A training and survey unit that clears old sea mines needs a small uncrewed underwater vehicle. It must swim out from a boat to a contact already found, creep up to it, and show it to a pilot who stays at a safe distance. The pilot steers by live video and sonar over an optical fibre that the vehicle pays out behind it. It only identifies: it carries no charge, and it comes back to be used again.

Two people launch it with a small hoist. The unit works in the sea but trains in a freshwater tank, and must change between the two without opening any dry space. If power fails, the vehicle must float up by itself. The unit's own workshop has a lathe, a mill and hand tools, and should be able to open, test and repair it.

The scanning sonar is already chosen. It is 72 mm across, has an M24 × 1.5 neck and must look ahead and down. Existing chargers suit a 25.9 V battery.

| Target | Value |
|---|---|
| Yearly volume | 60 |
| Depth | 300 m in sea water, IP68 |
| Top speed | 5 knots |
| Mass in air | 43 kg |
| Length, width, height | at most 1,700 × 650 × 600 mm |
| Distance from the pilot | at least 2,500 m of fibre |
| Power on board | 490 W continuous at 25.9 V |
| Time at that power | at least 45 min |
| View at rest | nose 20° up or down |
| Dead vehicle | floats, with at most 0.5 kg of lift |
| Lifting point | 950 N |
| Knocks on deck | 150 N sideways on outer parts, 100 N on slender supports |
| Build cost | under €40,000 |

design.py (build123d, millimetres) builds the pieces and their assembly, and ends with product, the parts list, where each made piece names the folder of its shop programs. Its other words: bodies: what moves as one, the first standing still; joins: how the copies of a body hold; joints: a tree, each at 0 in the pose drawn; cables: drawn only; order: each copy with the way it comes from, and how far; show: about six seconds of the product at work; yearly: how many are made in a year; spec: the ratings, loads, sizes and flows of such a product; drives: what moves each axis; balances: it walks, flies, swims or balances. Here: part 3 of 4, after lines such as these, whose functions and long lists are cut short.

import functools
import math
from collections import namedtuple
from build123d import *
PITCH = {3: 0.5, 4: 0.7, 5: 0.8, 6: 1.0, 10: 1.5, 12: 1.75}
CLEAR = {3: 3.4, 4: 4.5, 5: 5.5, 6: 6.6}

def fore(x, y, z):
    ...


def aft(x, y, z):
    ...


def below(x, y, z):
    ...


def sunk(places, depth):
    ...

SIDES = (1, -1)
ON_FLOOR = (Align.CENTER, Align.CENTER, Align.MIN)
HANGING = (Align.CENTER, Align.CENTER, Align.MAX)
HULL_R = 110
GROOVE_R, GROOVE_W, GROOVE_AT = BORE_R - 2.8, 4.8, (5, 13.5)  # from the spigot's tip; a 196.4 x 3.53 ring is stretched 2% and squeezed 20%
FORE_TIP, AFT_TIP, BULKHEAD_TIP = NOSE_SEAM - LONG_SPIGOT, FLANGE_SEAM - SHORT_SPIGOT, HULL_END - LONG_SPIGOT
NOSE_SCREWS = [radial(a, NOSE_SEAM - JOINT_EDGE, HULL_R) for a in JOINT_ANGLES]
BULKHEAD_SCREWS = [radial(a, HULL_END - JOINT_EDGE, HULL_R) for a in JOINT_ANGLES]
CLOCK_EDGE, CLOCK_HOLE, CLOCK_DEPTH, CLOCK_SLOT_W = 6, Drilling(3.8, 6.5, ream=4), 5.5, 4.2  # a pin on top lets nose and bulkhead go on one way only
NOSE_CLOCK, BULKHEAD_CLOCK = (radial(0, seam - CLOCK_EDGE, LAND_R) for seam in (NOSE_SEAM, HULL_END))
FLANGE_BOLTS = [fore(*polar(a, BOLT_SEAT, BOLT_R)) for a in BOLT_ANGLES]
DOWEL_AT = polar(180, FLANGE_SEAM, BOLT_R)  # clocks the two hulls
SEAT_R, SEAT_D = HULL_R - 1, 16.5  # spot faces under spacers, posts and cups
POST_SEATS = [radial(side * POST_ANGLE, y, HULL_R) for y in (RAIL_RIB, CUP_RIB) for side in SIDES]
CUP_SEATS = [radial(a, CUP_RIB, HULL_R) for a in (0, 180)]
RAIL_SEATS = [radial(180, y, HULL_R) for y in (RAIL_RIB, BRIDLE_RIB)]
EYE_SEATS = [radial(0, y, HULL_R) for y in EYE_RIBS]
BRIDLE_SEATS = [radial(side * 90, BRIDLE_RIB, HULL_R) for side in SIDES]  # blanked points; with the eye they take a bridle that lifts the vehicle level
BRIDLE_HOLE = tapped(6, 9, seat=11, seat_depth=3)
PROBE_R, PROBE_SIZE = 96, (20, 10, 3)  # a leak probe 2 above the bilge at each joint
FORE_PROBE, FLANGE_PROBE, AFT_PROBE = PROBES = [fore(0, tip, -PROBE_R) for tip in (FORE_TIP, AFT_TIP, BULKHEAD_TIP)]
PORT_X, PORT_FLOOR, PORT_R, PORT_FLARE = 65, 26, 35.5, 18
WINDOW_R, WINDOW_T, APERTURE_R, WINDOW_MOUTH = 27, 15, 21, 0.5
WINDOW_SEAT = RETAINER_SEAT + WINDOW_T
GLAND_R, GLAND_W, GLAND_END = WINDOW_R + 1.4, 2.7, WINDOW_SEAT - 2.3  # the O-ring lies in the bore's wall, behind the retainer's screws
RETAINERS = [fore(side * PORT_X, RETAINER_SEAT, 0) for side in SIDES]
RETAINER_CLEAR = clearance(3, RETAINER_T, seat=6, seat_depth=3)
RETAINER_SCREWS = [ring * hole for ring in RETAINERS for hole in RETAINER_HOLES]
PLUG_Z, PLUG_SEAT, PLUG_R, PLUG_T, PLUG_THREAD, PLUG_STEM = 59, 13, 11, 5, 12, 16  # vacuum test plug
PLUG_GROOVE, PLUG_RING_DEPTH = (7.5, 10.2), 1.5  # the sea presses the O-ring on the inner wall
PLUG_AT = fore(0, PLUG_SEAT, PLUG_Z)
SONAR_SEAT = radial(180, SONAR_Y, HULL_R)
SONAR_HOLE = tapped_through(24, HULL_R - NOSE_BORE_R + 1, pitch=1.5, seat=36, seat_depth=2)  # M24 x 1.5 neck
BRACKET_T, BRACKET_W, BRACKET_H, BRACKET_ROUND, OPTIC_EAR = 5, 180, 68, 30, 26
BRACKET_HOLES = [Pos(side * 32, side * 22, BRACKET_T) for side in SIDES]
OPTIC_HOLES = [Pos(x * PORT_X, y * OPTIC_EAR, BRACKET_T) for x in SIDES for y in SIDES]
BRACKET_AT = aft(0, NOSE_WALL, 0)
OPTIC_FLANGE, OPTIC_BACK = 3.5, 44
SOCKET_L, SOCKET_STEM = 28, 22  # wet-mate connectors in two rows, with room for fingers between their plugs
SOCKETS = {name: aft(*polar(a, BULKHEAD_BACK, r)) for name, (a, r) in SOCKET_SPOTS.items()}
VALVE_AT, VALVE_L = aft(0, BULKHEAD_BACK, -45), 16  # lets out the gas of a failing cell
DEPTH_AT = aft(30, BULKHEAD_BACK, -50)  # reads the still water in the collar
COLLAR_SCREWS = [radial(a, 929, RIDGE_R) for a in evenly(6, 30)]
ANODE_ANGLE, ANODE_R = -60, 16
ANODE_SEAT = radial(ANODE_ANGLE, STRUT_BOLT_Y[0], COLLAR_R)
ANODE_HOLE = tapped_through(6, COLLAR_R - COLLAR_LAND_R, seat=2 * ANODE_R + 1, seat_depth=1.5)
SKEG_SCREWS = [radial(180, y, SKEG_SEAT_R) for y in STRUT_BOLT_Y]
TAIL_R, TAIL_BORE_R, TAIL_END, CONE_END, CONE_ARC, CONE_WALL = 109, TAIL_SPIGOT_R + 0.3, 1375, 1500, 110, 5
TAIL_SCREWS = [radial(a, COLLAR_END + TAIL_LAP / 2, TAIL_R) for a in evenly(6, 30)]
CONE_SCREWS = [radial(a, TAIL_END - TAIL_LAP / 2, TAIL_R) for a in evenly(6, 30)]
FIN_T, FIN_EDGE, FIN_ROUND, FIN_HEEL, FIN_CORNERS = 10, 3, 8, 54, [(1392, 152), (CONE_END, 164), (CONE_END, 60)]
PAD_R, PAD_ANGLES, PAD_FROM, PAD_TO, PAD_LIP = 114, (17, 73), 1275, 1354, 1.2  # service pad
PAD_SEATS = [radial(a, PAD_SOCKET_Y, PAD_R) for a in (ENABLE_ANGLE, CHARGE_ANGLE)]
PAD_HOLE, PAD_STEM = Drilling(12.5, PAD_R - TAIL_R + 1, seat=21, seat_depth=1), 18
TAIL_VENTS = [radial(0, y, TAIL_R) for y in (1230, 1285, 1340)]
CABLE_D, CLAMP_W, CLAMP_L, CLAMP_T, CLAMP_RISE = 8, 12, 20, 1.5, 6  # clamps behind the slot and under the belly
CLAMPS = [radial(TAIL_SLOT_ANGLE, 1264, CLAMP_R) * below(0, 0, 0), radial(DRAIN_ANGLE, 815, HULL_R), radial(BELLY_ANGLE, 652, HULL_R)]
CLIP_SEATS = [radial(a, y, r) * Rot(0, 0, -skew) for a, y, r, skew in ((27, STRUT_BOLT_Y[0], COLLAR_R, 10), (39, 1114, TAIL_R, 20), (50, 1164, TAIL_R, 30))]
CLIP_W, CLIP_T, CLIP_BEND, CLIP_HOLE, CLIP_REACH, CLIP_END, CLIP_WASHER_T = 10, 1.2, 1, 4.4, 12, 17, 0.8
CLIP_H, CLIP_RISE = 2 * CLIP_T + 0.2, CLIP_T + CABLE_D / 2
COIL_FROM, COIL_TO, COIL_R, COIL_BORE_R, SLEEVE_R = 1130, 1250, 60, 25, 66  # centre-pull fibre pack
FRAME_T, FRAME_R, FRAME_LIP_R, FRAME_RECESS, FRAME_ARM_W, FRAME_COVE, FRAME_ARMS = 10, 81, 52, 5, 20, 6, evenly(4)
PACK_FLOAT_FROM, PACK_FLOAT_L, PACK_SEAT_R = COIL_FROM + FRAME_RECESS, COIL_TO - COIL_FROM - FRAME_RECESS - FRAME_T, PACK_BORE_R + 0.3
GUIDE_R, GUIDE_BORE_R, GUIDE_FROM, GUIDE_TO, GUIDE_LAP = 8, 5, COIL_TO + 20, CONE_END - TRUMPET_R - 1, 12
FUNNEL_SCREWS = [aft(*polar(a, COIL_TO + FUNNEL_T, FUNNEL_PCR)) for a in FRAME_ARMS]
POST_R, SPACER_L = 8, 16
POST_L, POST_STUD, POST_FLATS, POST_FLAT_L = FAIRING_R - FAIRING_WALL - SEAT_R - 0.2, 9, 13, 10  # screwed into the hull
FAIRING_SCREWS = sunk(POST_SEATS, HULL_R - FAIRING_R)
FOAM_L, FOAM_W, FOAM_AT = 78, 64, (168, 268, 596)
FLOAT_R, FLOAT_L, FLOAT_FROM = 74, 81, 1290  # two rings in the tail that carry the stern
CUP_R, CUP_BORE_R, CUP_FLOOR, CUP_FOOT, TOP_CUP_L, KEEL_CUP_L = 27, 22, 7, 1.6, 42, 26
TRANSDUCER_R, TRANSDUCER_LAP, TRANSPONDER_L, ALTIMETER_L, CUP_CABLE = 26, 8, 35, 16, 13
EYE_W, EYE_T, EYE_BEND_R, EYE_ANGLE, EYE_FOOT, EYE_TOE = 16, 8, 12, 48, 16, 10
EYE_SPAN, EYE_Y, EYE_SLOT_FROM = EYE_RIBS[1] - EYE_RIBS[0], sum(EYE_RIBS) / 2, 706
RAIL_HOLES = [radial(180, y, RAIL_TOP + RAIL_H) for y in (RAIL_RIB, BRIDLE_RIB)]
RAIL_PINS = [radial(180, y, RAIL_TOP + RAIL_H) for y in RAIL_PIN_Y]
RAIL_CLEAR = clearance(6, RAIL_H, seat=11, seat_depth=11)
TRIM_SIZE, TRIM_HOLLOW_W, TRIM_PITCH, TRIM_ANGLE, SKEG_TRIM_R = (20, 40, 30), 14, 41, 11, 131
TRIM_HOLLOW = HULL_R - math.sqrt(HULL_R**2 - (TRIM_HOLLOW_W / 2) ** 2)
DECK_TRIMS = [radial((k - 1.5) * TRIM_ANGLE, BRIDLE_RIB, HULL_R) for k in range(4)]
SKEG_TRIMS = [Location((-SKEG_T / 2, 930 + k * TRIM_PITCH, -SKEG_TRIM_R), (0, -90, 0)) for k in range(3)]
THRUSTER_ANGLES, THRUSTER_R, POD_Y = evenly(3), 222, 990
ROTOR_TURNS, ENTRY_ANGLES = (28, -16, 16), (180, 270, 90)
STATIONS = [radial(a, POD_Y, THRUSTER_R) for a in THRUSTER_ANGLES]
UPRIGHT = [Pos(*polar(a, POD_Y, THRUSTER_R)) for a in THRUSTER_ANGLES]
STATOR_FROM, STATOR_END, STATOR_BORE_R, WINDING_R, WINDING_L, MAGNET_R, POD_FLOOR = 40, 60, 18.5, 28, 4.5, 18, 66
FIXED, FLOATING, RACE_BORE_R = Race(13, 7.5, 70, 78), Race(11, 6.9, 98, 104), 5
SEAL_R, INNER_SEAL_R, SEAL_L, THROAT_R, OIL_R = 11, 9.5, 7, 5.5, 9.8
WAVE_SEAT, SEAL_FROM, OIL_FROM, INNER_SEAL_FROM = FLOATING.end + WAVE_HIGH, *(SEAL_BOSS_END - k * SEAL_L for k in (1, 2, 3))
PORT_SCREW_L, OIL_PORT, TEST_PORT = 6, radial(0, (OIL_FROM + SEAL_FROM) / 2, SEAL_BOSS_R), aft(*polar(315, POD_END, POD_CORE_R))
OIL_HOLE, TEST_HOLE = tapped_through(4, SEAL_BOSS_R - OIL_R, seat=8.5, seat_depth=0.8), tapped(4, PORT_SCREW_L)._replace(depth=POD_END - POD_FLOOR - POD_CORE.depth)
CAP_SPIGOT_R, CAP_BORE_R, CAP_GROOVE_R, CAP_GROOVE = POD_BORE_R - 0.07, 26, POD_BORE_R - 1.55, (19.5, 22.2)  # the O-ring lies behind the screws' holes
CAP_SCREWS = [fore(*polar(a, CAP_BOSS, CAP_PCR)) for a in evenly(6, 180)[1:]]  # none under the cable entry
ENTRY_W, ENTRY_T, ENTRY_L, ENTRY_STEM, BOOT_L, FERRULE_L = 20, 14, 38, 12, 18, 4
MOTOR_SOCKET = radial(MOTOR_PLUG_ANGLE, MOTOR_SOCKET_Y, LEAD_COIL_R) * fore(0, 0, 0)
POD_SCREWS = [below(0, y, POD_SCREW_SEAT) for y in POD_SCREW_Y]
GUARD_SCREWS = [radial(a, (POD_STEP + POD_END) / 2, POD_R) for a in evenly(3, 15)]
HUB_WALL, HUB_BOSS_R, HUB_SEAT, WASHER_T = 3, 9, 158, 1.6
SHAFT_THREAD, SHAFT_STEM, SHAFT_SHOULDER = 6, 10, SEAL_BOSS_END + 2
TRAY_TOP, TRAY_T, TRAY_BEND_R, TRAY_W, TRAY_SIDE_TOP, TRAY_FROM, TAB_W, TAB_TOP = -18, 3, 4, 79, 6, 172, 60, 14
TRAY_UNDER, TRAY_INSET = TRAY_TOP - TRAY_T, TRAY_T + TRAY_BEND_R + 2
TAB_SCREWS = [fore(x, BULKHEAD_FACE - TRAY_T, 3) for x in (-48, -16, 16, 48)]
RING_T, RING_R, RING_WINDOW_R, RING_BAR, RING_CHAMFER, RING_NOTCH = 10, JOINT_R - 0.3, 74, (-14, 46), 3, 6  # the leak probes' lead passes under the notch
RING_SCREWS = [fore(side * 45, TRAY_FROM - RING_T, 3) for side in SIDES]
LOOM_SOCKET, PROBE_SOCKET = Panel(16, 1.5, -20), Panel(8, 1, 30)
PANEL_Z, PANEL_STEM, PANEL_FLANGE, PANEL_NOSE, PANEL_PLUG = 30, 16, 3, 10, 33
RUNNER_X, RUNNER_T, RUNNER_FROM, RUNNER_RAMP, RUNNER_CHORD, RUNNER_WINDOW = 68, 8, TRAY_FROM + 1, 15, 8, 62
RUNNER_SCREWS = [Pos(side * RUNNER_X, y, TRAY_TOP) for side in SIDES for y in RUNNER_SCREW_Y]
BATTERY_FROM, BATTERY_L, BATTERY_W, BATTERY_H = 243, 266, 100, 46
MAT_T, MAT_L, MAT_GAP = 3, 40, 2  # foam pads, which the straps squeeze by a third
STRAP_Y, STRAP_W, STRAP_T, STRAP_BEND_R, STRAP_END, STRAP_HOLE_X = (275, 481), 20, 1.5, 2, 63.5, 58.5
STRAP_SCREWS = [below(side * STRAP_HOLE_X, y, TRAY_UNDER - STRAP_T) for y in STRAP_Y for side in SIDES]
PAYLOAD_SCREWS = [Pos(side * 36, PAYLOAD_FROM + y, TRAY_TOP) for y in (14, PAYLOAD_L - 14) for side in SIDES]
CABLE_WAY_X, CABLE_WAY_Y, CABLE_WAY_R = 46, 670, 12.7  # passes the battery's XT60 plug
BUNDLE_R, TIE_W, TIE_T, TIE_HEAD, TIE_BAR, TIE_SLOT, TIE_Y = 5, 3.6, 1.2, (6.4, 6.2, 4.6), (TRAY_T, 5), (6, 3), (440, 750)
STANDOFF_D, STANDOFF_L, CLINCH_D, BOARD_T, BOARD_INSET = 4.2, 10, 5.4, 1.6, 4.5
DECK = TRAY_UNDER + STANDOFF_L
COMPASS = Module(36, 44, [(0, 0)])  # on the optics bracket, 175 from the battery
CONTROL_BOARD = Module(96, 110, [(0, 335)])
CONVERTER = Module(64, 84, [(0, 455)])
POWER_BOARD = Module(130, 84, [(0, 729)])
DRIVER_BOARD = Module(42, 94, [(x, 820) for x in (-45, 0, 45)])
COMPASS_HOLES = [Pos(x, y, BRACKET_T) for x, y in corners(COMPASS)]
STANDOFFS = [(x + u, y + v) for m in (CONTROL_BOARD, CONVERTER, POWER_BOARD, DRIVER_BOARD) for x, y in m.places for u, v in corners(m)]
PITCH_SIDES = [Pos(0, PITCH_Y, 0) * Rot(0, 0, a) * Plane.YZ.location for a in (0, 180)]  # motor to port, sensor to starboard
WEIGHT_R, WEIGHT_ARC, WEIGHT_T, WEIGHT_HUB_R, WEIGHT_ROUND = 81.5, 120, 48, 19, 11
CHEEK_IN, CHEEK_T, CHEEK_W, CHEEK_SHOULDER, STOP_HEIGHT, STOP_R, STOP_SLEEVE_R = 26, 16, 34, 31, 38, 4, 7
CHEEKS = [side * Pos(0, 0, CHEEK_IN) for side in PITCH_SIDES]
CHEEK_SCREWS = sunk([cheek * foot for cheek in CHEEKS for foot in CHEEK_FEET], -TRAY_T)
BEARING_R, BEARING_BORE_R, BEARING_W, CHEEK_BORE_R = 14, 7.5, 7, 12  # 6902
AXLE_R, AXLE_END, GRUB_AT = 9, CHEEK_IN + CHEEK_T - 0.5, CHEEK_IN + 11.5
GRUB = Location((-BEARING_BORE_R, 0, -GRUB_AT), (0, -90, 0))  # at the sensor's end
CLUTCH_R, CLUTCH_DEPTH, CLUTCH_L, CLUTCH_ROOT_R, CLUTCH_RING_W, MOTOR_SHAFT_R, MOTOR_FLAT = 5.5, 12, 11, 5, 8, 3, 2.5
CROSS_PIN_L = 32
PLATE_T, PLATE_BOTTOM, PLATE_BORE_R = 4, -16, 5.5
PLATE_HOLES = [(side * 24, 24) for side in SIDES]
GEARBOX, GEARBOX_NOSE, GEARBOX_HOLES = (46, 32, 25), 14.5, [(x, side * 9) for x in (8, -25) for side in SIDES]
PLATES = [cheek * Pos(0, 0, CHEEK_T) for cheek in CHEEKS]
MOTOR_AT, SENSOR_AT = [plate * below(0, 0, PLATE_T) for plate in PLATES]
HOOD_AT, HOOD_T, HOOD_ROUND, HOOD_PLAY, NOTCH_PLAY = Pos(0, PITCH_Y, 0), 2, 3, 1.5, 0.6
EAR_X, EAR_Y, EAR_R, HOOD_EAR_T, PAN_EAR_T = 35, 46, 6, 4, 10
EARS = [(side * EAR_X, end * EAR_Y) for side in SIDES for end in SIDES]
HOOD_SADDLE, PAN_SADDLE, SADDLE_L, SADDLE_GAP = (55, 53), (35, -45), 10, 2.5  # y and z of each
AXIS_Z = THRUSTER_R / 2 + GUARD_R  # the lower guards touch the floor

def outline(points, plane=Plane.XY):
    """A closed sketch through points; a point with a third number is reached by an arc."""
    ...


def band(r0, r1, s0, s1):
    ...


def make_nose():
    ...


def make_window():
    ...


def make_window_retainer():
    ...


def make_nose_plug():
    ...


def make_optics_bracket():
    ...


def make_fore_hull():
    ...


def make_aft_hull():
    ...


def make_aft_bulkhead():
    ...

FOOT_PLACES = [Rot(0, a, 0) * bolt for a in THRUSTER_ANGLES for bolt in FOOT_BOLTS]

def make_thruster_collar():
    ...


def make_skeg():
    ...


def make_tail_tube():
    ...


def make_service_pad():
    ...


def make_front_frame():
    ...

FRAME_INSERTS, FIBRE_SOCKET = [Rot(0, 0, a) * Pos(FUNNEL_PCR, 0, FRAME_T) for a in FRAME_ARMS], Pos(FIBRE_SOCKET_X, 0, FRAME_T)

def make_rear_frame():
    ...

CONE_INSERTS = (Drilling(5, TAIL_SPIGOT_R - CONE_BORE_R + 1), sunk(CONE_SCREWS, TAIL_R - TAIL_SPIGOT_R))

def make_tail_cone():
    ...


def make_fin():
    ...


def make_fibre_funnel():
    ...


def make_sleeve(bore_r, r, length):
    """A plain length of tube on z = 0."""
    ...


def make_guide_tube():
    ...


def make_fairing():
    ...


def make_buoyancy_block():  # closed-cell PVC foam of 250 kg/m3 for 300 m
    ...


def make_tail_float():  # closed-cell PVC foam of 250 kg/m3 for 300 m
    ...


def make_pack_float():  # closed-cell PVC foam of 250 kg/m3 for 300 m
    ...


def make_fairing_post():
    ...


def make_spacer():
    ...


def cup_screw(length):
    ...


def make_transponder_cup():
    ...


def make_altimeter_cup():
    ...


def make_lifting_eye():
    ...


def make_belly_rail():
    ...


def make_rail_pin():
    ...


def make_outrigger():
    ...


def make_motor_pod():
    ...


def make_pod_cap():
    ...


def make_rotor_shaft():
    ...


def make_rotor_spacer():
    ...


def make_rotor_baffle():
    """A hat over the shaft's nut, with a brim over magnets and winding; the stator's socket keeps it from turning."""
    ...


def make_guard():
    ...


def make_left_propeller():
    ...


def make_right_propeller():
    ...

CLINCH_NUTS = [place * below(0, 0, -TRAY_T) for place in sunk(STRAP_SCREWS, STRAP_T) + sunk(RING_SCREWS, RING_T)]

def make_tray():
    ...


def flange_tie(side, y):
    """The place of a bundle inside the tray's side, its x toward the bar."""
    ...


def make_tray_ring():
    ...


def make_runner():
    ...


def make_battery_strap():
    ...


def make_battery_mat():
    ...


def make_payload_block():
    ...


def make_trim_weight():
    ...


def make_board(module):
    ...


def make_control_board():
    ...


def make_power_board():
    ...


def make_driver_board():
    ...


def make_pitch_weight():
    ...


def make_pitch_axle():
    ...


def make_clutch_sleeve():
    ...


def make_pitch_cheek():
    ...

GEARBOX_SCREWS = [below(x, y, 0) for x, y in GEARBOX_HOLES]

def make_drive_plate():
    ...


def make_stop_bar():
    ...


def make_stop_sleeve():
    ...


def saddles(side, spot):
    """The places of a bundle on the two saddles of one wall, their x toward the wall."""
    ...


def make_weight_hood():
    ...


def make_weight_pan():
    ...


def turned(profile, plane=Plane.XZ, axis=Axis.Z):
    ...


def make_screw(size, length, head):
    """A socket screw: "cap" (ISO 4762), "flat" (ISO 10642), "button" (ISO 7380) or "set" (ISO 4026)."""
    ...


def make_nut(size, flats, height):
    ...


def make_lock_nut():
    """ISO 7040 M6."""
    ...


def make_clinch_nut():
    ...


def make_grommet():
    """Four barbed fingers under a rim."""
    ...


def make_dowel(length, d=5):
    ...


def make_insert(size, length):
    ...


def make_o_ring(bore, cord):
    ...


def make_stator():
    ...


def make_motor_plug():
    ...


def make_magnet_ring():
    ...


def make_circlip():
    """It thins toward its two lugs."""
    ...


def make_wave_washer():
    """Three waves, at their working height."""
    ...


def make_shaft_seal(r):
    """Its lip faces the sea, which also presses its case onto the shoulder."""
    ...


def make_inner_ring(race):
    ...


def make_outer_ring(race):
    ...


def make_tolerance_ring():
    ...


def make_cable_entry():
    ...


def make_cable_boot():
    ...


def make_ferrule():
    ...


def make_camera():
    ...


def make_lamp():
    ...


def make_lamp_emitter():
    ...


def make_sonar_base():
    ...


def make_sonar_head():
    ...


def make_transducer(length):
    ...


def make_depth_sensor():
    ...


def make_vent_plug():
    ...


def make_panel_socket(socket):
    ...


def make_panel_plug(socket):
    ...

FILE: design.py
def make_bulkhead_fitting(length, tip_r):
    """A connector, penetrator or valve with an M10 stem and its O-ring under a hexagon."""
    with BuildPart() as fitting:
        revolve(outline([(0, -SOCKET_STEM), (5, -SOCKET_STEM), (5, 0), (7.5, 0), (7.5, length - 8), (tip_r, length), (0, length)], Plane.XZ))
        with BuildSketch():
            RegularPolygon(8, 6, major_radius=False)
        extrude(amount=6)
    return fitting.part


def make_cable_clamp():
    with BuildPart() as clamp:
        Box(CLAMP_W, CLAMP_L, CLAMP_T, align=ON_FLOOR)
        with BuildSketch(Plane.XZ):
            with Locations((0, CLAMP_RISE)):
                Circle(CLAMP_RISE - 0.5)
                Circle(CABLE_D / 2, mode=Mode.SUBTRACT)
                Rectangle(CABLE_D - 2, CLAMP_RISE, align=(Align.CENTER, Align.MIN), mode=Mode.SUBTRACT)
        extrude(amount=CLAMP_L / 4, both=True)
    return clamp.part


def make_harness_clip():
    """A P-clip, drawn shut; the cable runs along y."""
    loop, bend, upper = (CABLE_D + CLIP_T) / 2, CLIP_BEND + CLIP_T / 2, CLIP_H - CLIP_T / 2
    fall = math.asin((CLIP_RISE - upper - bend) / (loop + bend))
    knee = (loop + bend) * math.cos(fall)
    with BuildPart() as clip:
        with BuildLine(Plane.XZ) as path:
            Line((CLIP_END, CLIP_T / 2), (0, CLIP_T / 2))
            CenterArc((0, CLIP_RISE), loop, -90, -270 - math.degrees(fall))
            CenterArc((knee, upper + bend), bend, 180 - math.degrees(fall), 90 + math.degrees(fall))
            Line((knee, upper), (CLIP_END, upper))
        with BuildSketch(Plane((CLIP_END, 0, CLIP_T / 2), (0, 1, 0), (-1, 0, 0))):
            Rectangle(CLIP_W, CLIP_T)
        sweep(path=path.line)
        with Locations((CLIP_REACH, 0)):
            Hole(CLIP_HOLE / 2)
        fillet(clip.edges().filter_by(Axis.Z).group_by(Axis.X)[-1], 0.4 * CLIP_W)
    return clip.part


def make_cable_tie():
    """Drawn shut round a bundle on its y axis and the bar beside it."""
    back, half = BUNDLE_R + TIE_BAR[0], TIE_BAR[1] / 2
    touch = math.atan2(half, back) + math.acos(BUNDLE_R / math.hypot(half, back))
    x, z = BUNDLE_R * math.cos(touch), BUNDLE_R * math.sin(touch)
    held = outline([(back, -half), (back, half), (x, z), (-BUNDLE_R, 0, -BUNDLE_R), (x, -z, -BUNDLE_R)])
    with BuildPart() as tie:
        with BuildSketch(Plane.XZ):
            offset(held, TIE_T)
            add(held, mode=Mode.SUBTRACT)
        extrude(amount=TIE_W / 2, both=True)
        with Locations((-1, 0, BUNDLE_R + TIE_T / 4)):
            Box(*TIE_HEAD, align=ON_FLOOR)
    return tie.part


def make_pad_socket():
    return turned([(0, -PAD_STEM), (6, -PAD_STEM), (6, 0), (10, 0), (10, 4), (0, 4)])


def make_shorting_plug():
    return turned([(0, 4), (9, 4), (9, 12), (4.5, 18), (4.5, 53), (3, 55), (0, 55)])


def make_charge_cap():
    return turned([(0, 4), (10, 4), (10, 10), (8, 12), (0, 12)])


def make_anode():
    return turned([(0, -10), (3, -10), (3, 0), (ANODE_R, 0), (ANODE_R - 2, 10), (0, 10)])


def make_battery():
    """The case has a waist for each strap."""
    edges = [BATTERY_FROM, *(y + side * (STRAP_W / 2 + 0.3) for y in STRAP_Y for side in (-1, 1)), BATTERY_FROM + BATTERY_L]
    with BuildPart() as battery:
        for k, (start, end) in enumerate(zip(edges, edges[1:])):
            proud = 0 if k % 2 else STRAP_T
            with BuildSketch(Plane.XZ.offset(-end)):
                with Locations((0, TRAY_UNDER - MAT_GAP)):
                    RectangleRounded(BATTERY_W + 2 * proud, BATTERY_H + proud, 3 + proud, align=(Align.CENTER, Align.MAX))
            extrude(amount=end - start)
    return battery.part


def make_module(module, height):
    """A cased unit on a base plate with four holes."""
    with BuildPart() as unit:
        add(make_board(module))
        Box(module.width - 2, module.length - 4 * BOARD_INSET, height, align=ON_FLOOR)
    return unit.part


def make_leak_probe():
    with BuildPart() as probe:
        Box(*PROBE_SIZE, align=ON_FLOOR)
        Hole(CLEAR[3] / 2)
    return probe.part


def make_drive_case(length, holes, can):
    """The gear motor's or the angle sensor's case, its mounting face on z = 0."""
    _, width, height = GEARBOX
    with BuildPart() as case:
        with Locations((GEARBOX_NOSE - length / 2, 0, 0)):
            Box(length, width, height, align=HANGING)
        fillet(case.edges().filter_by(Axis.Z), 3)
        Cylinder(5, 0.8, align=ON_FLOOR)
        if can:
            with Locations(Location((GEARBOX_NOSE - length, 0, -height / 2), (0, -90, 0))):
                Cylinder(12.2, can, align=ON_FLOOR)
        Hole(3.05)
        with Locations(holes):
            Cylinder(1.5, 5, align=HANGING, mode=Mode.SUBTRACT)
    return case.part


def make_drive_shaft():
    with BuildPart() as shaft:
        revolve(outline(band(0, MOTOR_SHAFT_R, -GEARBOX[2], 14), Plane.XZ))
        with Locations((MOTOR_FLAT + 3, 0, 14)):
            Box(6, 6, 11, align=HANGING, mode=Mode.SUBTRACT)
    return shaft.part


# ---------------------------------------------------------------- places
AFLOAT = Pos(0, 0, AXIS_Z)
MOTOR_CAN, SENSOR_L, COMPASS_H = 31, 29, 12
ROTORS = [place * Rot(0, turn, 0) for place, turn in zip(UPRIGHT, ROTOR_TURNS)]
ENTRIES = [place * Rot(0, a, 0) * fore(0, 0, 0) for place, a in zip(UPRIGHT, ENTRY_ANGLES)]
OPTICS = [BRACKET_AT * Pos(side * PORT_X, 0, BRACKET_T) for side in SIDES]
CUPS = sunk(CUP_SEATS, HULL_R - SEAT_R)
CUP_LENGTHS = (TOP_CUP_L, KEEL_CUP_L)
SPACERS = sunk(RAIL_SEATS + EYE_SEATS, HULL_R - SEAT_R)
EYE_WASHERS = sunk(SPACERS[2:], -SPACER_L - EYE_T)
PAD_SOCKETS = sunk(PAD_SEATS, PAD_HOLE.seat_depth)
PAD_NUTS = [place * below(0, 0, 0) for place in sunk(PAD_SEATS, PAD_R - math.sqrt(TAIL_BORE_R**2 - 9**2))]
FINS = [Rot(0, a, 0) * Plane.YZ.location * Pos(0, 0, -FIN_T / 2) for a in THRUSTER_ANGLES]
HULL_RINGS = [aft(0, tip + at + GROOVE_W / 2, 0) for tip in (FORE_TIP, AFT_TIP, BULKHEAD_TIP) for at in GROOVE_AT]
WINDOWS = sunk(RETAINERS, WINDOW_T)
POSTS, TRIMS = sunk(POST_SEATS, HULL_R - SEAT_R), sunk(DECK_TRIMS, TRIM_HOLLOW) + SKEG_TRIMS
COMPASS_AT, REAR_FRAME_AT = BRACKET_AT * Pos(0, 0, BRACKET_T), aft(0, COIL_TO - FRAME_T, 0)
LOOM_AT, PROBE_LEAD_AT = (fore(socket.x, TRAY_FROM - RING_T, PANEL_Z) for socket in (LOOM_SOCKET, PROBE_SOCKET))
CLUTCH_AT = PITCH_SIDES[0] * Pos(0, 0, AXLE_END - CLUTCH_DEPTH) * Rot(0, 0, -90)
SHAFT_ENDS = [fore(0, STATOR_FROM, 0), aft(0, HUB_SEAT, 0)]
THRUSTERS = ("top", "port", "starboard")


def on(parents, places):
    return [parent * place for parent in parents for place in places]


def decked(module):
    return [Pos(x, y, DECK) for x, y in module.places]


BOOTS = on(ENTRIES, [aft(0, ENTRY_L, ENTRY_T / 2)])
FIXED_AT, FLOATING_AT = (on(STATIONS, [aft(0, race.start, 0)]) for race in (FIXED, FLOATING))
PORT_SCREWS = on(STATIONS, [*sunk([OIL_PORT], OIL_HOLE.seat_depth), TEST_PORT])
CLIPS, CLIP_WASHERS = on(CLIP_SEATS, [Pos(-CLIP_REACH, 0, 0)]), sunk(CLIP_SEATS, -CLIP_H)
HOOD_SCREWS = on([HOOD_AT], [Pos(x, y, TRAY_TOP + HOOD_EAR_T) for x, y in EARS])
PAN_INSERTS = sunk(HOOD_SCREWS, HOOD_EAR_T + TRAY_T)
PORT_TIES, STARBOARD_TIES = ([flange_tie(side, TIE_Y[0]), *on([HOOD_AT], saddles(side, HOOD_SADDLE)), flange_tie(side, TIE_Y[1])] for side in SIDES)
BATTERY_TIES = on([HOOD_AT], saddles(-1, PAN_SADDLE))
TIES = PORT_TIES + STARBOARD_TIES + BATTERY_TIES
TAIL_INSERTS = on([REAR_FRAME_AT], FRAME_INSERTS) + sunk(CONE_INSERTS[1], 0.2)

# Screws by their job: size, length, head, places
SCREWS = {
    "Retainer screw": (3, 8, "cap", sunk(RETAINER_SCREWS, RETAINER_CLEAR.seat_depth)),
    "Optic screw": (3, 8, "cap", sunk(on([BRACKET_AT], OPTIC_HOLES), -OPTIC_FLANGE)),
    "Bracket screw": (4, 12, "cap", on([BRACKET_AT], BRACKET_HOLES)),
    "Nose screw": (5, 14, "flat", NOSE_SCREWS),
    "Flange bolt": (6, 25, "cap", FLANGE_BOLTS),
    "Bulkhead screw": (5, 14, "flat", BULKHEAD_SCREWS),
    "Collar screw": (5, 14, "flat", COLLAR_SCREWS),
    "Skeg screw": (5, 40, "cap", SKEG_SCREWS),
    "Foot bolt": (6, 20, "cap", FOOT_PLACES),
    "Pod screw": (5, 75, "cap", on([Rot(0, a, 0) for a in THRUSTER_ANGLES], POD_SCREWS)),
    "Cap screw": (3, 12, "cap", on(STATIONS, CAP_SCREWS)),
    "Guard screw": (4, 12, "flat", on(UPRIGHT, GUARD_SCREWS)),
    "Tail screw": (4, 10, "flat", TAIL_SCREWS),
    "Cone screw": (4, 12, "flat", CONE_SCREWS),
    "Funnel screw": (4, 12, "cap", FUNNEL_SCREWS),
    "Fairing screw": (4, 12, "flat", FAIRING_SCREWS),
    "Cup screw": (6, 16, "cap", sunk(CUPS, -CUP_FLOOR)),
    "Cup set screw": (4, 5, "set", [cup * cup_screw(length) * Pos(0, 0, -0.1) for cup, length in zip(CUPS, CUP_LENGTHS)]),
    "Rail screw": (6, 30, "cap", sunk(RAIL_HOLES, RAIL_CLEAR.seat_depth)),
    "Eye screw": (6, 35, "cap", sunk(EYE_WASHERS, -WASHER_T)),
    "Tab screw": (5, 12, "cap", TAB_SCREWS),
    "Ring screw": (4, 16, "cap", RING_SCREWS),
    "Strap screw": (4, 8, "cap", STRAP_SCREWS),
    "Payload screw": (6, 16, "cap", PAYLOAD_SCREWS),
    "Trim screw": (5, 40, "flat", sunk(TRIMS, -TRIM_SIZE[2])),
    "Runner screw": (4, 12, "cap", RUNNER_SCREWS),
    "Board screw": (3, 6, "cap", [Pos(x, y, DECK + BOARD_T) for x, y in STANDOFFS]),
    "Probe screw": (3, 8, "cap", sunk(PROBES, -PROBE_SIZE[2])),
    "Compass screw": (3, 6, "cap", sunk(on([BRACKET_AT], COMPASS_HOLES), -BOARD_T)),
    "Blanking screw": (6, 6, "button", sunk(BRIDLE_SEATS, BRIDLE_HOLE.seat_depth)),
    "Cheek screw": (5, 12, "cap", CHEEK_SCREWS),
    "Stop screw": (4, 25, "cap", on(CHEEKS, [Pos(0, STOP_HEIGHT, CHEEK_T)])),
    "Plate screw": (4, 12, "cap", on(PLATES, [Pos(x, y, PLATE_T) for x, y in PLATE_HOLES])),
    "Motor screw": (3, 8, "flat", on(PLATES[:1], GEARBOX_SCREWS)),
    "Sensor screw": (3, 8, "flat", on(PLATES[1:], GEARBOX_SCREWS[:2])),
    "Axle set screw": (4, 5, "set", on(PITCH_SIDES[:1], [GRUB])),
    "Hood screw": (4, 16, "cap", HOOD_SCREWS),
    "Clip screw": (4, 10, "button", sunk(CLIP_WASHERS, -CLIP_WASHER_T)),
}


def placed(piece, places):
    return [AFLOAT * place * piece for place in places]


def screws(job):
    *size, places = SCREWS[job]
    return placed(make_screw(*size), places)


if __name__ == "__main__":
    assembly = Compound(children=[
        AFLOAT * make_fore_hull(),  # Fore hull-1
        AFLOAT * make_aft_hull(),  # Aft hull-1
        AFLOAT * make_nose(),  # Nose-1
        AFLOAT * make_aft_bulkhead(),  # Aft bulkhead-1
        *placed(make_o_ring(2 * GROOVE_R, 3.5), HULL_RINGS),  # Hull O-ring
        *placed(make_dowel(16), sunk([aft(*DOWEL_AT)], 8.5)),  # Flange dowel
        *placed(make_dowel(10, 4), sunk([NOSE_CLOCK, BULKHEAD_CLOCK], CLOCK_DEPTH)),  # Clock pin
        *placed(make_window(), WINDOWS),  # Window
        *placed(make_o_ring(53, 2), sunk(WINDOWS, GLAND_END - GLAND_W / 2 - WINDOW_SEAT)),  # Window O-ring
        *placed(make_window_retainer(), RETAINERS),  # Window retainer
        *placed(make_nose_plug(), [PLUG_AT * Rot(0, 0, 20)]),  # Nose plug
        *placed(make_o_ring(15, 2), sunk([PLUG_AT], PLUG_RING_DEPTH / 2)),  # Plug O-ring
        *placed(make_optics_bracket(), [BRACKET_AT]),  # Optics bracket
        *placed(make_lamp(), OPTICS[:1]),  # Lamp
        *placed(make_lamp_emitter(), on(OPTICS[:1], [below(0, 0, -BRACKET_T - 3)])),  # Lamp emitter
        *placed(make_camera(), OPTICS[1:]),  # Camera
        *placed(make_sonar_base(), sunk([SONAR_SEAT], SONAR_HOLE.seat_depth)),  # Sonar base
        *placed(make_sonar_head(), sunk([SONAR_SEAT], SONAR_HOLE.seat_depth)),  # Sonar head
        *placed(make_depth_sensor(), [DEPTH_AT]),  # Depth sensor
        *placed(make_bulkhead_fitting(SOCKET_L, 5), [SOCKETS[name] for name in THRUSTERS]),  # Bulkhead connector
        *placed(make_bulkhead_fitting(SOCKET_L, 5), [SOCKETS["transponder"], SOCKETS["altimeter"]]),  # Signal connector
        *placed(make_bulkhead_fitting(SOCKET_L, 5), [SOCKETS["service"]]),  # Service connector
        *placed(make_bulkhead_fitting(SOCKET_L, 2), [SOCKETS["fibre"]]),  # Fibre penetrator
        *placed(make_bulkhead_fitting(VALVE_L, 7), [VALVE_AT]),  # Relief valve
        *placed(make_leak_probe(), PROBES),  # Leak probe
        AFLOAT * make_thruster_collar(),  # Thruster collar-1
        AFLOAT * make_skeg(),  # Skeg-1
        *placed(make_insert(5, 10), SKEG_TRIMS),  # Skeg insert
        *placed(make_anode(), sunk([ANODE_SEAT], ANODE_HOLE.seat_depth)),  # Anode
        *placed(make_outrigger(), [Rot(0, a, 0) for a in THRUSTER_ANGLES]),  # Outrigger
        *placed(make_motor_pod(), STATIONS),  # Motor pod
        *placed(make_pod_cap(), STATIONS),  # Pod cap
        *placed(make_cable_entry(), ENTRIES),  # Cable entry
        *placed(make_cable_boot(), BOOTS),  # Cable boot
        *placed(make_ferrule(), BOOTS),  # Ferrule
        *placed(make_o_ring(56, 2), on(STATIONS, [aft(0, sum(CAP_GROOVE) / 2, 0)])),  # Cap O-ring
        *placed(make_stator(), STATIONS),  # Stator
        *placed(make_motor_plug(), on(STATIONS, [MOTOR_SOCKET])),  # Motor plug
        *placed(make_rotor_baffle(), STATIONS),  # Rotor baffle
        *placed(make_circlip(), on(STATIONS, [fore(0, FIXED.start, 0)])),  # Circlip
        *placed(make_outer_ring(FIXED), FIXED_AT),  # Motor bearing outer ring
        *placed(make_inner_ring(FIXED), FIXED_AT),  # Motor bearing inner ring
        *placed(make_outer_ring(FLOATING), FLOATING_AT),  # Floating bearing outer ring
        *placed(make_inner_ring(FLOATING), FLOATING_AT),  # Floating bearing inner ring
        *placed(make_wave_washer(), on(STATIONS, [fore(0, WAVE_SEAT, 0)])),  # Wave washer
        *placed(make_shaft_seal(INNER_SEAL_R), on(STATIONS, [aft(0, INNER_SEAL_FROM, 0)])),  # Inner shaft seal
        *placed(make_shaft_seal(SEAL_R), on(STATIONS, [aft(0, SEAL_FROM, 0)])),  # Shaft seal
        *placed(make_screw(4, PORT_SCREW_L, "button"), PORT_SCREWS),  # Sealing screw
        *placed(make_guard(), UPRIGHT),  # Guard
        *placed(make_magnet_ring(), ROTORS),  # Magnet ring
        *placed(make_rotor_shaft(), ROTORS),  # Rotor shaft
        *placed(make_rotor_spacer(), on(ROTORS, [aft(0, STATOR_END, 0)])),  # Rotor spacer
        *placed(make_sleeve(3.2, 6, WASHER_T), on(ROTORS, SHAFT_ENDS)),  # Shaft washer
        *placed(make_lock_nut(), on(ROTORS, sunk(SHAFT_ENDS, -WASHER_T))),  # Shaft nut
        *placed(make_sleeve(4.2, 8, WASHER_T), on(ROTORS, [aft(0, SHAFT_SHOULDER, 0)])),  # Thrust washer
        *placed(make_right_propeller(), ROTORS[:2]),  # Right propeller
        *placed(make_left_propeller(), ROTORS[2:]),  # Left propeller
        AFLOAT * make_tail_tube(),  # Tail tube-1
        *placed(make_front_frame(), [aft(0, COIL_FROM + FRAME_RECESS - FRAME_T, 0)]),  # Front frame
        *placed(make_pack_float(), [aft(0, PACK_FLOAT_FROM, 0)]),  # Pack float
        *placed(make_rear_frame(), [REAR_FRAME_AT]),  # Rear frame
        *placed(make_bulkhead_fitting(SOCKET_L, 2), [REAR_FRAME_AT * FIBRE_SOCKET]),  # Fibre socket
        *placed(make_insert(4, 8), TAIL_INSERTS),  # Tail insert
        *placed(make_vent_plug(), TAIL_VENTS),  # Vent plug
        AFLOAT * make_tail_cone(),  # Tail cone-1
        *placed(make_fin(), FINS),  # Fin
        AFLOAT * make_service_pad(),  # Service pad-1
        *placed(make_nut(12, 18, 6), PAD_NUTS),  # Socket nut
        *placed(make_pad_socket(), PAD_SOCKETS[:1]),  # Enable socket
        *placed(make_shorting_plug(), PAD_SOCKETS[:1]),  # Shorting plug
        *placed(make_pad_socket(), PAD_SOCKETS[1:]),  # Charge socket
        *placed(make_charge_cap(), PAD_SOCKETS[1:]),  # Charge cap
        *placed(make_sleeve(COIL_R, SLEEVE_R, COIL_TO - COIL_FROM), [aft(0, COIL_FROM, 0)]),  # Coil sleeve
        *placed(make_sleeve(COIL_BORE_R, COIL_R, COIL_TO - COIL_FROM), [aft(0, COIL_FROM, 0)]),  # Fibre coil
        AFLOAT * make_fibre_funnel(),  # Fibre funnel-1
        *placed(make_guide_tube(), [fore(0, GUIDE_TO, 0)]),  # Guide tube
        *placed(make_tail_float(), [aft(0, FLOAT_FROM + k * FLOAT_L, 0) for k in range(2)]),  # Tail float
        *placed(make_cable_clamp(), CLAMPS),  # Cable clamp
        *placed(make_harness_clip(), CLIPS),  # Harness clip
        *placed(make_sleeve(2.15, 4.5, CLIP_WASHER_T), CLIP_WASHERS),  # Clip washer
        *placed(make_insert(4, 4), CLIP_SEATS[1:]),  # Clip insert
        AFLOAT * make_fairing(),  # Fairing-1
        *placed(make_buoyancy_block(), [fore(0, y + FOAM_L, 0) for y in FOAM_AT]),  # Buoyancy block
        *placed(make_fairing_post(), POSTS),  # Fairing post
        *placed(make_spacer(), SPACERS),  # Spacer
        *placed(make_transponder_cup(), CUPS[:1]),  # Transponder cup
        *placed(make_transducer(TRANSPONDER_L), sunk(CUPS[:1], -TOP_CUP_L)),  # Transponder
        *placed(make_altimeter_cup(), CUPS[1:]),  # Altimeter cup
        *placed(make_transducer(ALTIMETER_L), sunk(CUPS[1:], -KEEL_CUP_L)),  # Altimeter
        *placed(make_lifting_eye(), [Pos(0, EYE_Y, SEAT_R + SPACER_L)]),  # Lifting eye
        *placed(make_sleeve(3.2, 6, WASHER_T), EYE_WASHERS),  # Eye washer
        AFLOAT * make_belly_rail(),  # Belly rail-1
        *placed(make_rail_pin(), RAIL_PINS),  # Rail pin
        AFLOAT * make_tray(),  # Tray-1
        *placed(make_sleeve(1.5, STANDOFF_D / 2, STANDOFF_L), [Pos(x, y, TRAY_UNDER) for x, y in STANDOFFS]),  # Standoff
        *placed(make_clinch_nut(), CLINCH_NUTS),  # Clinch nut

        *placed(make_grommet(), [Pos(side * CABLE_WAY_X, CABLE_WAY_Y, TRAY_UNDER) for side in SIDES]),  # Grommet
        *placed(make_runner(), [Pos(side * RUNNER_X, 0, 0) for side in SIDES]),  # Runner
        *placed(make_tray_ring(), [fore(0, TRAY_FROM, 0)]),  # Tray ring
        *placed(make_panel_socket(LOOM_SOCKET), [LOOM_AT]),  # Loom socket
        *placed(make_panel_plug(LOOM_SOCKET), [LOOM_AT]),  # Loom plug
        *placed(make_panel_socket(PROBE_SOCKET), [PROBE_LEAD_AT]),  # Probe socket
        *placed(make_panel_plug(PROBE_SOCKET), [PROBE_LEAD_AT]),  # Probe plug
        *placed(make_battery_mat(), [Pos(0, y, TRAY_UNDER - MAT_T) for y in STRAP_Y]),  # Battery mat
        AFLOAT * make_battery(),  # Battery-1
        *placed(make_battery_strap(), [Pos(0, y, TRAY_UNDER) for y in STRAP_Y]),  # Battery strap
        AFLOAT * make_payload_block(),  # Payload block-1
        *placed(make_trim_weight(), TRIMS),  # Trim weight
        *placed(make_module(COMPASS, COMPASS_H), [COMPASS_AT]),  # Compass
        *placed(make_control_board(), decked(CONTROL_BOARD)),  # Control board
        *placed(make_module(CONVERTER, 24), decked(CONVERTER)),  # Fibre converter
        *placed(make_power_board(), decked(POWER_BOARD)),  # Power board
        *placed(make_driver_board(), decked(DRIVER_BOARD)),  # Driver board
        *placed(make_pitch_weight(), PITCH_SIDES[:1]),  # Pitch weight
        *placed(make_pitch_axle(), PITCH_SIDES[:1]),  # Pitch axle
        *placed(make_clutch_sleeve(), [CLUTCH_AT]),  # Clutch sleeve
        *placed(make_tolerance_ring(), [CLUTCH_AT]),  # Tolerance ring
        *placed(make_dowel(CROSS_PIN_L), on(PITCH_SIDES[:1], [aft(0, WEIGHT_HUB_R - CROSS_PIN_L - 1, 0)])),  # Cross pin
        *placed(make_pitch_cheek(), CHEEKS),  # Pitch cheek
        *placed(make_sleeve(BEARING_BORE_R, 9.6, BEARING_W), CHEEKS),  # Bearing inner ring
        *placed(make_sleeve(9.9, BEARING_R, BEARING_W), CHEEKS),  # Bearing outer ring
        *placed(make_stop_bar(), on(PITCH_SIDES[:1], [Pos(0, STOP_HEIGHT, 0)])),  # Stop bar
        *placed(make_stop_sleeve(), on(PITCH_SIDES[:1], [Pos(0, STOP_HEIGHT, -WEIGHT_T / 2)])),  # Stop sleeve
        *placed(make_drive_plate(), PLATES),  # Drive plate
        *placed(make_drive_case(GEARBOX[0], GEARBOX_HOLES, MOTOR_CAN), [MOTOR_AT]),  # Gear motor
        *placed(make_drive_shaft(), [MOTOR_AT]),  # Gear motor shaft
        *placed(make_drive_case(SENSOR_L, GEARBOX_HOLES[:2], 0), [SENSOR_AT]),  # Angle sensor
        *placed(make_drive_shaft(), [SENSOR_AT]),  # Angle sensor shaft
        *placed(make_weight_hood(), [HOOD_AT]),  # Weight hood
        *placed(make_weight_pan(), [HOOD_AT]),  # Weight pan
        *placed(make_insert(4, 8), PAN_INSERTS),  # Pan insert
        *placed(make_cable_tie(), TIES),  # Cable tie
        *screws("Retainer screw"),  # Retainer screw
        *screws("Optic screw"),  # Optic screw
        *screws("Bracket screw"),  # Bracket screw
        *screws("Nose screw"),  # Nose screw
        *screws("Flange bolt"),  # Flange bolt
        *screws("Bulkhead screw"),  # Bulkhead screw
        *screws("Collar screw"),  # Collar screw
        *screws("Skeg screw"),  # Skeg screw
        *screws("Foot bolt"),  # Foot bolt
        *screws("Pod screw"),  # Pod screw
        *screws("Cap screw"),  # Cap screw
        *screws("Guard screw"),  # Guard screw
        *screws("Tail screw"),  # Tail screw
        *screws("Cone screw"),  # Cone screw
        *screws("Funnel screw"),  # Funnel screw
        *screws("Fairing screw"),  # Fairing screw
        *screws("Cup screw"),  # Cup screw
        *screws("Cup set screw"),  # Cup set screw
        *screws("Rail screw"),  # Rail screw
        *screws("Eye screw"),  # Eye screw
        *screws("Tab screw"),  # Tab screw
        *screws("Ring screw"),  # Ring screw
        *screws("Strap screw"),  # Strap screw
        *screws("Payload screw"),  # Payload screw
        *screws("Trim screw"),  # Trim screw
        *screws("Board screw"),  # Board screw
        *screws("Runner screw"),  # Runner screw
        *screws("Probe screw"),  # Probe screw
        *screws("Compass screw"),  # Compass screw
        *screws("Blanking screw"),  # Blanking screw
        *screws("Cheek screw"),  # Cheek screw
        *screws("Stop screw"),  # Stop screw
        *screws("Plate screw"),  # Plate screw
        *screws("Motor screw"),  # Motor screw
        *screws("Sensor screw"),  # Sensor screw
        *screws("Axle set screw"),  # Axle set screw
        *screws("Hood screw"),  # Hood screw
        *screws("Clip screw"),  # Clip screw
    ])


# ---------------------------------------------------------------- product
AL, AL_SHEET, STAINLESS, ACETAL, BRASS = "aluminium 6061-T6", "aluminium 5052-H32", "stainless steel 316", "acetal (POM)", "brass C360"
YELLOW, BLACK_PAINT, BLACK = "#e3b21c paint", "#1e1e20 paint", "black plastic"
MADE = {
    (AL, YELLOW): ["Nose", "Fore hull", "Aft hull", "Aft bulkhead", "Thruster collar", "Window retainer", "Nose plug", "Outrigger", "Transponder cup", "Altimeter cup"],
    (AL, BLACK_PAINT): ["Motor pod", "Pod cap", "Spacer"],
    (AL, "grey anodised aluminium"): ["Belly rail"],
    (AL, "aluminium"): ["Pitch cheek", "Stop bar", "Fairing post"],
    (AL_SHEET, "aluminium"): ["Optics bracket", "Tray", "Battery strap", "Drive plate"],
    ("PVC", "grey plastic"): ["Guide tube"],
    (STAINLESS, "stainless steel"): ["Rotor shaft", "Rotor spacer", "Lifting eye", "Rail pin", "Trim weight", "Pitch axle", "Clutch sleeve"],
    (BRASS, "brass"): ["Payload block", "Pitch weight"],
    (ACETAL, BLACK): ["Fibre funnel", "Runner", "Tray ring"],
    ("PA6-GF30", BLACK): ["Guard"],
    ("PA12", BLACK): ["Right propeller", "Left propeller", "Rotor baffle", "Weight hood", "Weight pan"],
    ("PA12", YELLOW): ["Service pad"],
    ("ABS", YELLOW): ["Fairing", "Skeg", "Tail tube", "Tail cone", "Fin"],
    ("ABS", "grey plastic"): ["Front frame", "Rear frame"],
    ("acrylic", "clear"): ["Window"],
    ("foam", "white plastic"): ["Buoyancy block", "Pack float", "Tail float"],
    ("rubber NBR", "black rubber"): ["Stop sleeve"],
    ("foam", "dark grey plastic"): ["Battery mat"],
    ("FR4", "green plastic"): ["Control board", "Power board", "Driver board"],
}
STANDARDS = {"cap": "ISO4762", "flat": "ISO10642", "button": "ISO7380", "set": "ISO4026"}


def unit(name, material, finish, grams, **more):
    return {"bought": name, "material": material, "finish": finish, "grams": grams, **more}


def stem(size, length, pitch=None):
    return [{"male": True, "d": size, "pitch": pitch or PITCH[size], "from": [0, 0, 0], "to": [0, 0, -length]}]


def coupling(socket, male):
    return [{"male": male, "d": socket.size, "pitch": socket.pitch, "from": [0, 0, PANEL_NOSE], "to": [0, 0, PANEL_FLANGE]}]


def case_threads(holes):
    return [{"male": False, "d": 3, "pitch": PITCH[3], "from": [x, y, 0], "to": [x, y, -5]} for x, y in holes]


THRUSTER_MOTOR = "frameless brushless inner-rotor motor 60 x 20, 24 V 150 W, 2000 rpm, rated 0.7 N m, peak 0.95 N m at 9.5 A, with a keyed 3-pin socket"
GEAR_MOTOR = "self-locking worm gearmotor 12 V 0.3 A, 6 rpm, stall 2.5 N m, rated 1.4 N m, 6 mm D shaft"
ANGLE_SENSOR = "absolute magnetic angle sensor 5 V, 12 bit, shaft 6 mm"
SONAR, LAMP = "scanning sonar 675 kHz 24 V 5 W, 300 m, M24 x 1.5 neck with O-ring", "LED lamp module 24 V 8 W"
ENTRY = "swivelling right-angle potted cable entry M10 with O-ring and 120 mm leads, 3 x 1.5 mm2, 10 A, 300 m"
FIBRE_PACK = "optical fibre pack, 3000 m of 0.65 mm microcable that is neutral in sea water, centre pull, in an open-cell sleeve, with plug"
ENABLE, CHARGE = "wet-mate socket M12 5 A with shorting plug", "wet-mate charging socket M12 5 A with cap"
PIECES = {name: {"folder": name.lower().replace(" ", "_"), "material": material, "finish": finish} for (material, finish), names in MADE.items() for name in names}
PIECES["Nose plug"]["threads"] = stem(PLUG_THREAD, PLUG_STEM)
PIECES["Fairing post"]["threads"] = stem(6, POST_STUD)
PIECES |= {job: {"bought": f"{STANDARDS[head]} M{size}x{length}", "material": STAINLESS, "finish": "stainless steel"} for job, (size, length, head, _) in SCREWS.items()}
PIECES |= {name: {"bought": f"ORING {size}", "material": "rubber NBR"} for name, size in (("Hull O-ring", "196.4x3.53"), ("Window O-ring", "53x2"), ("Cap O-ring", "56x2"), ("Plug O-ring", "15x2"))}
PIECES |= {
    "Flange dowel": {"bought": "ISO2338 5x16", "material": STAINLESS},
    "Clock pin": {"bought": "ISO2338 4x10", "material": STAINLESS},
    "Cross pin": {"bought": f"ISO2338 5x{CROSS_PIN_L}"},
    "Standoff": {"bought": f"STANDOFF M3x{STANDOFF_L}"},
    "Clinch nut": {"bought": "CLINCH M4"},
    "Tail insert": {"bought": "INSERT M4x8", "material": STAINLESS},
    "Skeg insert": {"bought": "INSERT M5x10", "material": STAINLESS},
    "Clip insert": {"bought": "INSERT M4x4", "material": STAINLESS},
    "Pan insert": {"bought": "INSERT M4x8"},
    "Clip washer": {"bought": "ISO7089 M4", "material": STAINLESS},
    "Eye washer": {"bought": "ISO7089 M6", "material": STAINLESS},
    "Shaft nut": {"bought": "ISO7040 M6", "material": STAINLESS},
    "Shaft washer": {"bought": "ISO7089 M6", "material": STAINLESS},
    "Thrust washer": {"bought": "ISO7089 M8", "material": STAINLESS},
    "Socket nut": {"bought": "ISO4035 M12", "material": STAINLESS},
    "Bearing inner ring": {"bought": "BEARING 6902"},
    "Bearing outer ring": {"bought": "BEARING 6902"},
    "Motor bearing inner ring": {"bought": "BEARING 6000"},
    "Motor bearing outer ring": {"bought": "BEARING 6000"},
    "Floating bearing inner ring": {"bought": "BEARING 6900"},
    "Floating bearing outer ring": {"bought": "BEARING 6900"},
    "Harness clip": unit("nylon P-clip 8 mm, 10 wide, M4, black", "PA6", BLACK, 0.75, flexible=True),
    "Cable tie": unit("cable tie 3.6 x 140, nylon, 180 N", "PA66", BLACK, 0.7, flexible=True),
    "Grommet": unit("snap-in cable bush for a 25.4 mm hole, 23.5 mm bore, 3 mm panel", "PA6", BLACK, 0.8, flexible=True),
    "Circlip": unit("bore circlip DIN 472 26 x 1.2, groove 27.2 x 1.3", "spring steel", "blackened steel", 1.6, flexible=True),
    "Wave washer": unit("wave spring washer for bearing 608, 21.6 x 17.8 x 0.3, 30 N", "spring steel", "steel", 0.3, flexible=True),
    "Shaft seal": unit("PTFE rotary lip seal 10 x 22 x 7 in a stainless case, 35 bar", "PTFE", "dark grey plastic", 6),
    "Inner shaft seal": unit("PTFE rotary lip seal 10 x 19 x 7 in a stainless case, 35 bar", "PTFE", "dark grey plastic", 4),
    "Sealing screw": unit("sealing screw M4 x 6, button head with an O-ring under it, 100 bar", STAINLESS, "stainless steel", 1.1, threads=stem(4, PORT_SCREW_L)),
    "Motor plug": unit("keyed right-angle cable plug, 3 pins 15 A", "PA6", "yellow plastic", 2),
    "Tolerance ring": unit("split tolerance ring 10 x 11 x 8 as a torque limiter, slips at 2 N m", "stainless spring steel 301", "stainless steel", 0.4, flexible=True),
    "Stator": unit(THRUSTER_MOTOR, "laminated steel and copper", "copper", 240),
    "Magnet ring": unit(THRUSTER_MOTOR, "neodymium on a steel hub", "nickel", 140),
    "Cable entry": unit(ENTRY, STAINLESS, "#8d8884 paint", 60, threads=stem(10, ENTRY_STEM)),
    "Cable boot": unit(ENTRY, "polyurethane", "black rubber", 3),
    "Ferrule": unit(ENTRY, STAINLESS, "stainless steel", 1),
    "Gear motor": unit(GEAR_MOTOR, "zinc alloy", "zinc alloy", 147, threads=case_threads(GEARBOX_HOLES)),
    "Gear motor shaft": unit(GEAR_MOTOR, "steel", "steel", 9),
    "Angle sensor": unit(ANGLE_SENSOR, "aluminium", BLACK_PAINT, 40, threads=case_threads(GEARBOX_HOLES[:2])),
    "Angle sensor shaft": unit(ANGLE_SENSOR, "steel", "steel", 9),
    "Camera": unit("low-light colour camera 12 V 2 W with wide lens", "aluminium", BLACK, 110),
    "Lamp": unit(LAMP, "aluminium", "#77756f paint", 130),
    "Lamp emitter": unit(LAMP, "ceramic", "#e8e0a0 plastic", 0.3),
    "Sonar base": unit(SONAR, "aluminium", "#1d2a4a paint", 260, threads=stem(24, 12, SONAR_HOLE.pitch)),
    "Sonar head": unit(SONAR, "polyurethane", BLACK, 240),
    "Transponder": unit("acoustic positioning transponder 24 V 2 W, potted, 300 m", "polyurethane", BLACK, 170),
    "Altimeter": unit("echo-sounder altimeter 500 kHz 24 V 1 W, potted, 300 m", "polyurethane", BLACK, 110),
    "Depth sensor": unit("pressure sensor 5 V 0 to 40 bar, 0.5 to 4.5 V out, M6 with O-ring", STAINLESS, "stainless steel", 10, threads=stem(6, SOCKET_STEM)),
    **{name: unit(f"keyed wet-mate bulkhead connector M10, {pins}, with O-ring and plug", STAINLESS, "black rubber", 30, threads=stem(10, SOCKET_STEM))
       for name, pins in (("Bulkhead connector", "3 pins 10 A"), ("Signal connector", "4 pins 3 A"), ("Service connector", "5 pins 5 A"))},
    **{f"{name} socket": unit(f"keyed panel socket M{socket.size}, {pins} pins 3 A", "nickel-plated brass", "nickel", grams, threads=stem(socket.size, PANEL_STEM, socket.pitch) + coupling(socket, True))
       for name, socket, pins, grams in (("Loom", LOOM_SOCKET, 14, 22), ("Probe", PROBE_SOCKET, 3, 7))},
    **{f"{name} plug": unit(f"keyed screw-lock cable plug M{socket.size}, {pins} pins 3 A", "nickel-plated brass", "nickel", grams, threads=coupling(socket, False))
       for name, socket, pins, grams in (("Loom", LOOM_SOCKET, 14, 24), ("Probe", PROBE_SOCKET, 3, 6))},
    "Fibre socket": unit("optical fibre coupler M10 with plug, pressure-tolerant, 300 m", STAINLESS, "stainless steel", 26, threads=stem(10, SOCKET_STEM)),
    "Vent plug": unit("open vent plug for a 6 mm hole", "PA6", "grey plastic", 1.3),
    "Fibre penetrator": unit("optical fibre penetrator M10 with O-ring and plug, 300 m", STAINLESS, "stainless steel", 26, threads=stem(10, SOCKET_STEM)),
    "Relief valve": unit("pressure relief valve M10 with O-ring, opens at 0.7 bar from inside, 300 m", STAINLESS, "stainless steel", 24, threads=stem(10, SOCKET_STEM)),
    "Cable clamp": unit("bonded cable clamp, cord grip for 8 mm cable", "PA6", BLACK, 1),
    "Leak probe": unit("leak probe 5 V", "FR4", "blue plastic", 1),
    "Anode": unit("zinc button anode 32 x 10 with M6 stud", "zinc", "zinc", 55, threads=stem(6, 10)),
    "Enable socket": unit(ENABLE, STAINLESS, "stainless steel", 18, threads=stem(12, PAD_STEM)),
    "Shorting plug": unit(ENABLE, "polyurethane", "grey plastic", 8),
    "Charge socket": unit(CHARGE, STAINLESS, BLACK, 18, threads=stem(12, PAD_STEM)),
    "Charge cap": unit(CHARGE, "polyurethane", BLACK, 4),
    "Fibre coil": unit(FIBRE_PACK, "coated glass fibre", "orange plastic", 1020),
    "Coil sleeve": unit(FIBRE_PACK, "foam", "dark grey plastic", 15),
    "Battery": unit("lithium-ion battery pack 7S5P 25.9 V 17.5 Ah 450 Wh 40 A, with protection board and thermistor", "lithium cells in an ABS case", "blue plastic", 2300),
    "Compass": unit("attitude and heading sensor with gyros and compass 5 V 0.3 W", "aluminium", "red paint", 25),
    "Fibre converter": unit("fibre converter for video, sonar and serial data 12 V 4 W", "aluminium", "aluminium", 140),
}


def named(piece, *numbers):
    return [f"{piece}-{n}" for n in numbers or (1,)]


def each(piece, count, first=1):
    return named(piece, *range(first, first + count))


def point(place):
    return [round(v, 3) for v in (AFLOAT * place).position]


def way(place):
    return [round(v, 5) for v in place.z_axis.direction]


def put(names, direction=None, travel=60):
    return {"put": names, "from": direction, "travel": travel} if direction else {"put": names}


def fit(piece, places, travel=60, first=1):
    """Each copy comes in along its own axis."""
    return [put(named(piece, first + k), way(place), travel) for k, place in enumerate(places)]


def drive(job, share=0, shares=1, travel=0):
    """The steps that drive a job's screws, or one of its equal shares."""
    _, length, _, places = SCREWS[job]
    count = len(places) // shares
    return fit(job, places[share * count:(share + 1) * count], travel or length + 15, share * count + 1)


def group(name, steps, direction, travel):
    return [{"group": name, "steps": steps}, put(["@" + name], direction, travel)]


AHEAD, ASTERN, UP, DOWN, PORT, STARBOARD = [0, -1, 0], [0, 1, 0], [0, 0, 1], [0, 0, -1], [1, 0, 0], [-1, 0, 0]
PROPELLERS = ("Right propeller-1", "Right propeller-2", "Left propeller-1")


def hull_rings(joint):
    return [put(named("Hull O-ring", 2 * joint + n), AHEAD, 30) for n in (2, 1)]


def thruster_steps(k):
    n, name, outward = k + 1, THRUSTERS[k], way(STATIONS[k])
    front, rear = 2 * k + 1, 2 * k + 2
    shaft = [put(named("Rotor shaft", n)), *(put(named(f"{race} bearing inner ring", n) + named(f"{race} bearing outer ring", n), side, 80) for race, side in (("Motor", AHEAD), ("Floating", ASTERN)))]
    cap = [put(named("Pod cap", n)), put(named("Cap O-ring", n), ASTERN, 30), put([f"{piece}-{n}" for piece in ("Cable entry", "Cable boot", "Ferrule")], AHEAD)]
    steps = [put(named("Motor pod", n)), put(named("Wave washer", n), AHEAD, 110), *group(f"{name} shaft", shaft, AHEAD, 170),
             *(put(named(piece, n), AHEAD, 70) for piece in ("Circlip", "Stator", "Rotor spacer", "Magnet ring")), put(named("Shaft washer", front), AHEAD), put(named("Shaft nut", front), AHEAD),
             put(named("Rotor baffle", n), AHEAD), put(named("Motor plug", n), AHEAD), *group(f"{name} cap", cap, AHEAD, 40), *drive("Cap screw", k, 3),
             put(named("Inner shaft seal", n), ASTERN, 70), put(named("Shaft seal", n), ASTERN), *fit("Sealing screw", PORT_SCREWS[2 * k:2 * k + 2], 20, front),
             put(named("Guard", n), ASTERN, 70), *drive("Guard screw", k, 3),
             put(named("Thrust washer", n), ASTERN), put([PROPELLERS[k]], ASTERN), put(named("Shaft washer", rear), ASTERN), put(named("Shaft nut", rear), ASTERN),
             put(named("Outrigger", n), [-v for v in outward]), *drive("Pod screw", k, 3)]
    return [*group(f"{name} thruster", steps, outward, 60), *drive("Foot bolt", k, 3)]


def window_steps(k):
    return [*(put(named(piece, k + 1), AHEAD) for piece in ("Window O-ring", "Window", "Window retainer")), *drive("Retainer screw", k, 2)]


def probe_steps(k):
    return [put(named("Leak probe", k + 1), AHEAD), *drive("Probe screw", k, len(PROBES))]


def pitch_side_steps(k, case, screw):
    n, outward = k + 1, way(CHEEKS[k])
    plate = [put(named("Drive plate", n)), put(named(case) + named(f"{case} shaft"), outward), *drive(screw)]
    return [*group(f"{case} on its plate", plate, outward, 40), *drive("Plate screw", k, 2)]


OPTICS_STEPS = [put(named("Optics bracket")), put(["Lamp-1", "Lamp emitter-1"], ASTERN), put(named("Camera"), ASTERN), *drive("Optic screw"), put(named("Compass"), ASTERN), *drive("Compass screw")]
NOSE_STEPS = [put(named("Nose")), *window_steps(0), *window_steps(1), put(named("Plug O-ring"), AHEAD), put(named("Nose plug"), AHEAD),
              *group("optics", OPTICS_STEPS, ASTERN, 150), *drive("Bracket screw"), put(["Sonar base-1", "Sonar head-1"], DOWN)]
PITCH_STEPS = [put(named("Pitch weight")), put(named("Pitch axle"), PORT, 90), put(named("Cross pin"), UP), *group("clutch", [put(named("Clutch sleeve")), put(named("Tolerance ring"), PORT, 20)], PORT, 20),
               *(put(named("Bearing inner ring", k + 1) + named("Bearing outer ring", k + 1), way(CHEEKS[k])) for k in (0, 1)),
               put(named("Pitch cheek", 1), PORT), *group("stop", [put(named("Stop bar")), put(named("Stop sleeve"), PORT)], UP, 40), *drive("Stop screw", 0, 2),
               put(named("Pitch cheek", 2), STARBOARD), *drive("Stop screw", 1, 2), *pitch_side_steps(0, "Gear motor", "Motor screw"), *pitch_side_steps(1, "Angle sensor", "Sensor screw"),
               *drive("Axle set screw", travel=45)]
BULKHEAD_STEPS = [put(named("Aft bulkhead")), *hull_rings(2), put(named("Clock pin", 2), UP, 20), *probe_steps(2),
                  put([*each("Bulkhead connector", 3), *each("Signal connector", 2), "Service connector-1", "Fibre penetrator-1", "Relief valve-1", "Depth sensor-1"], ASTERN)]
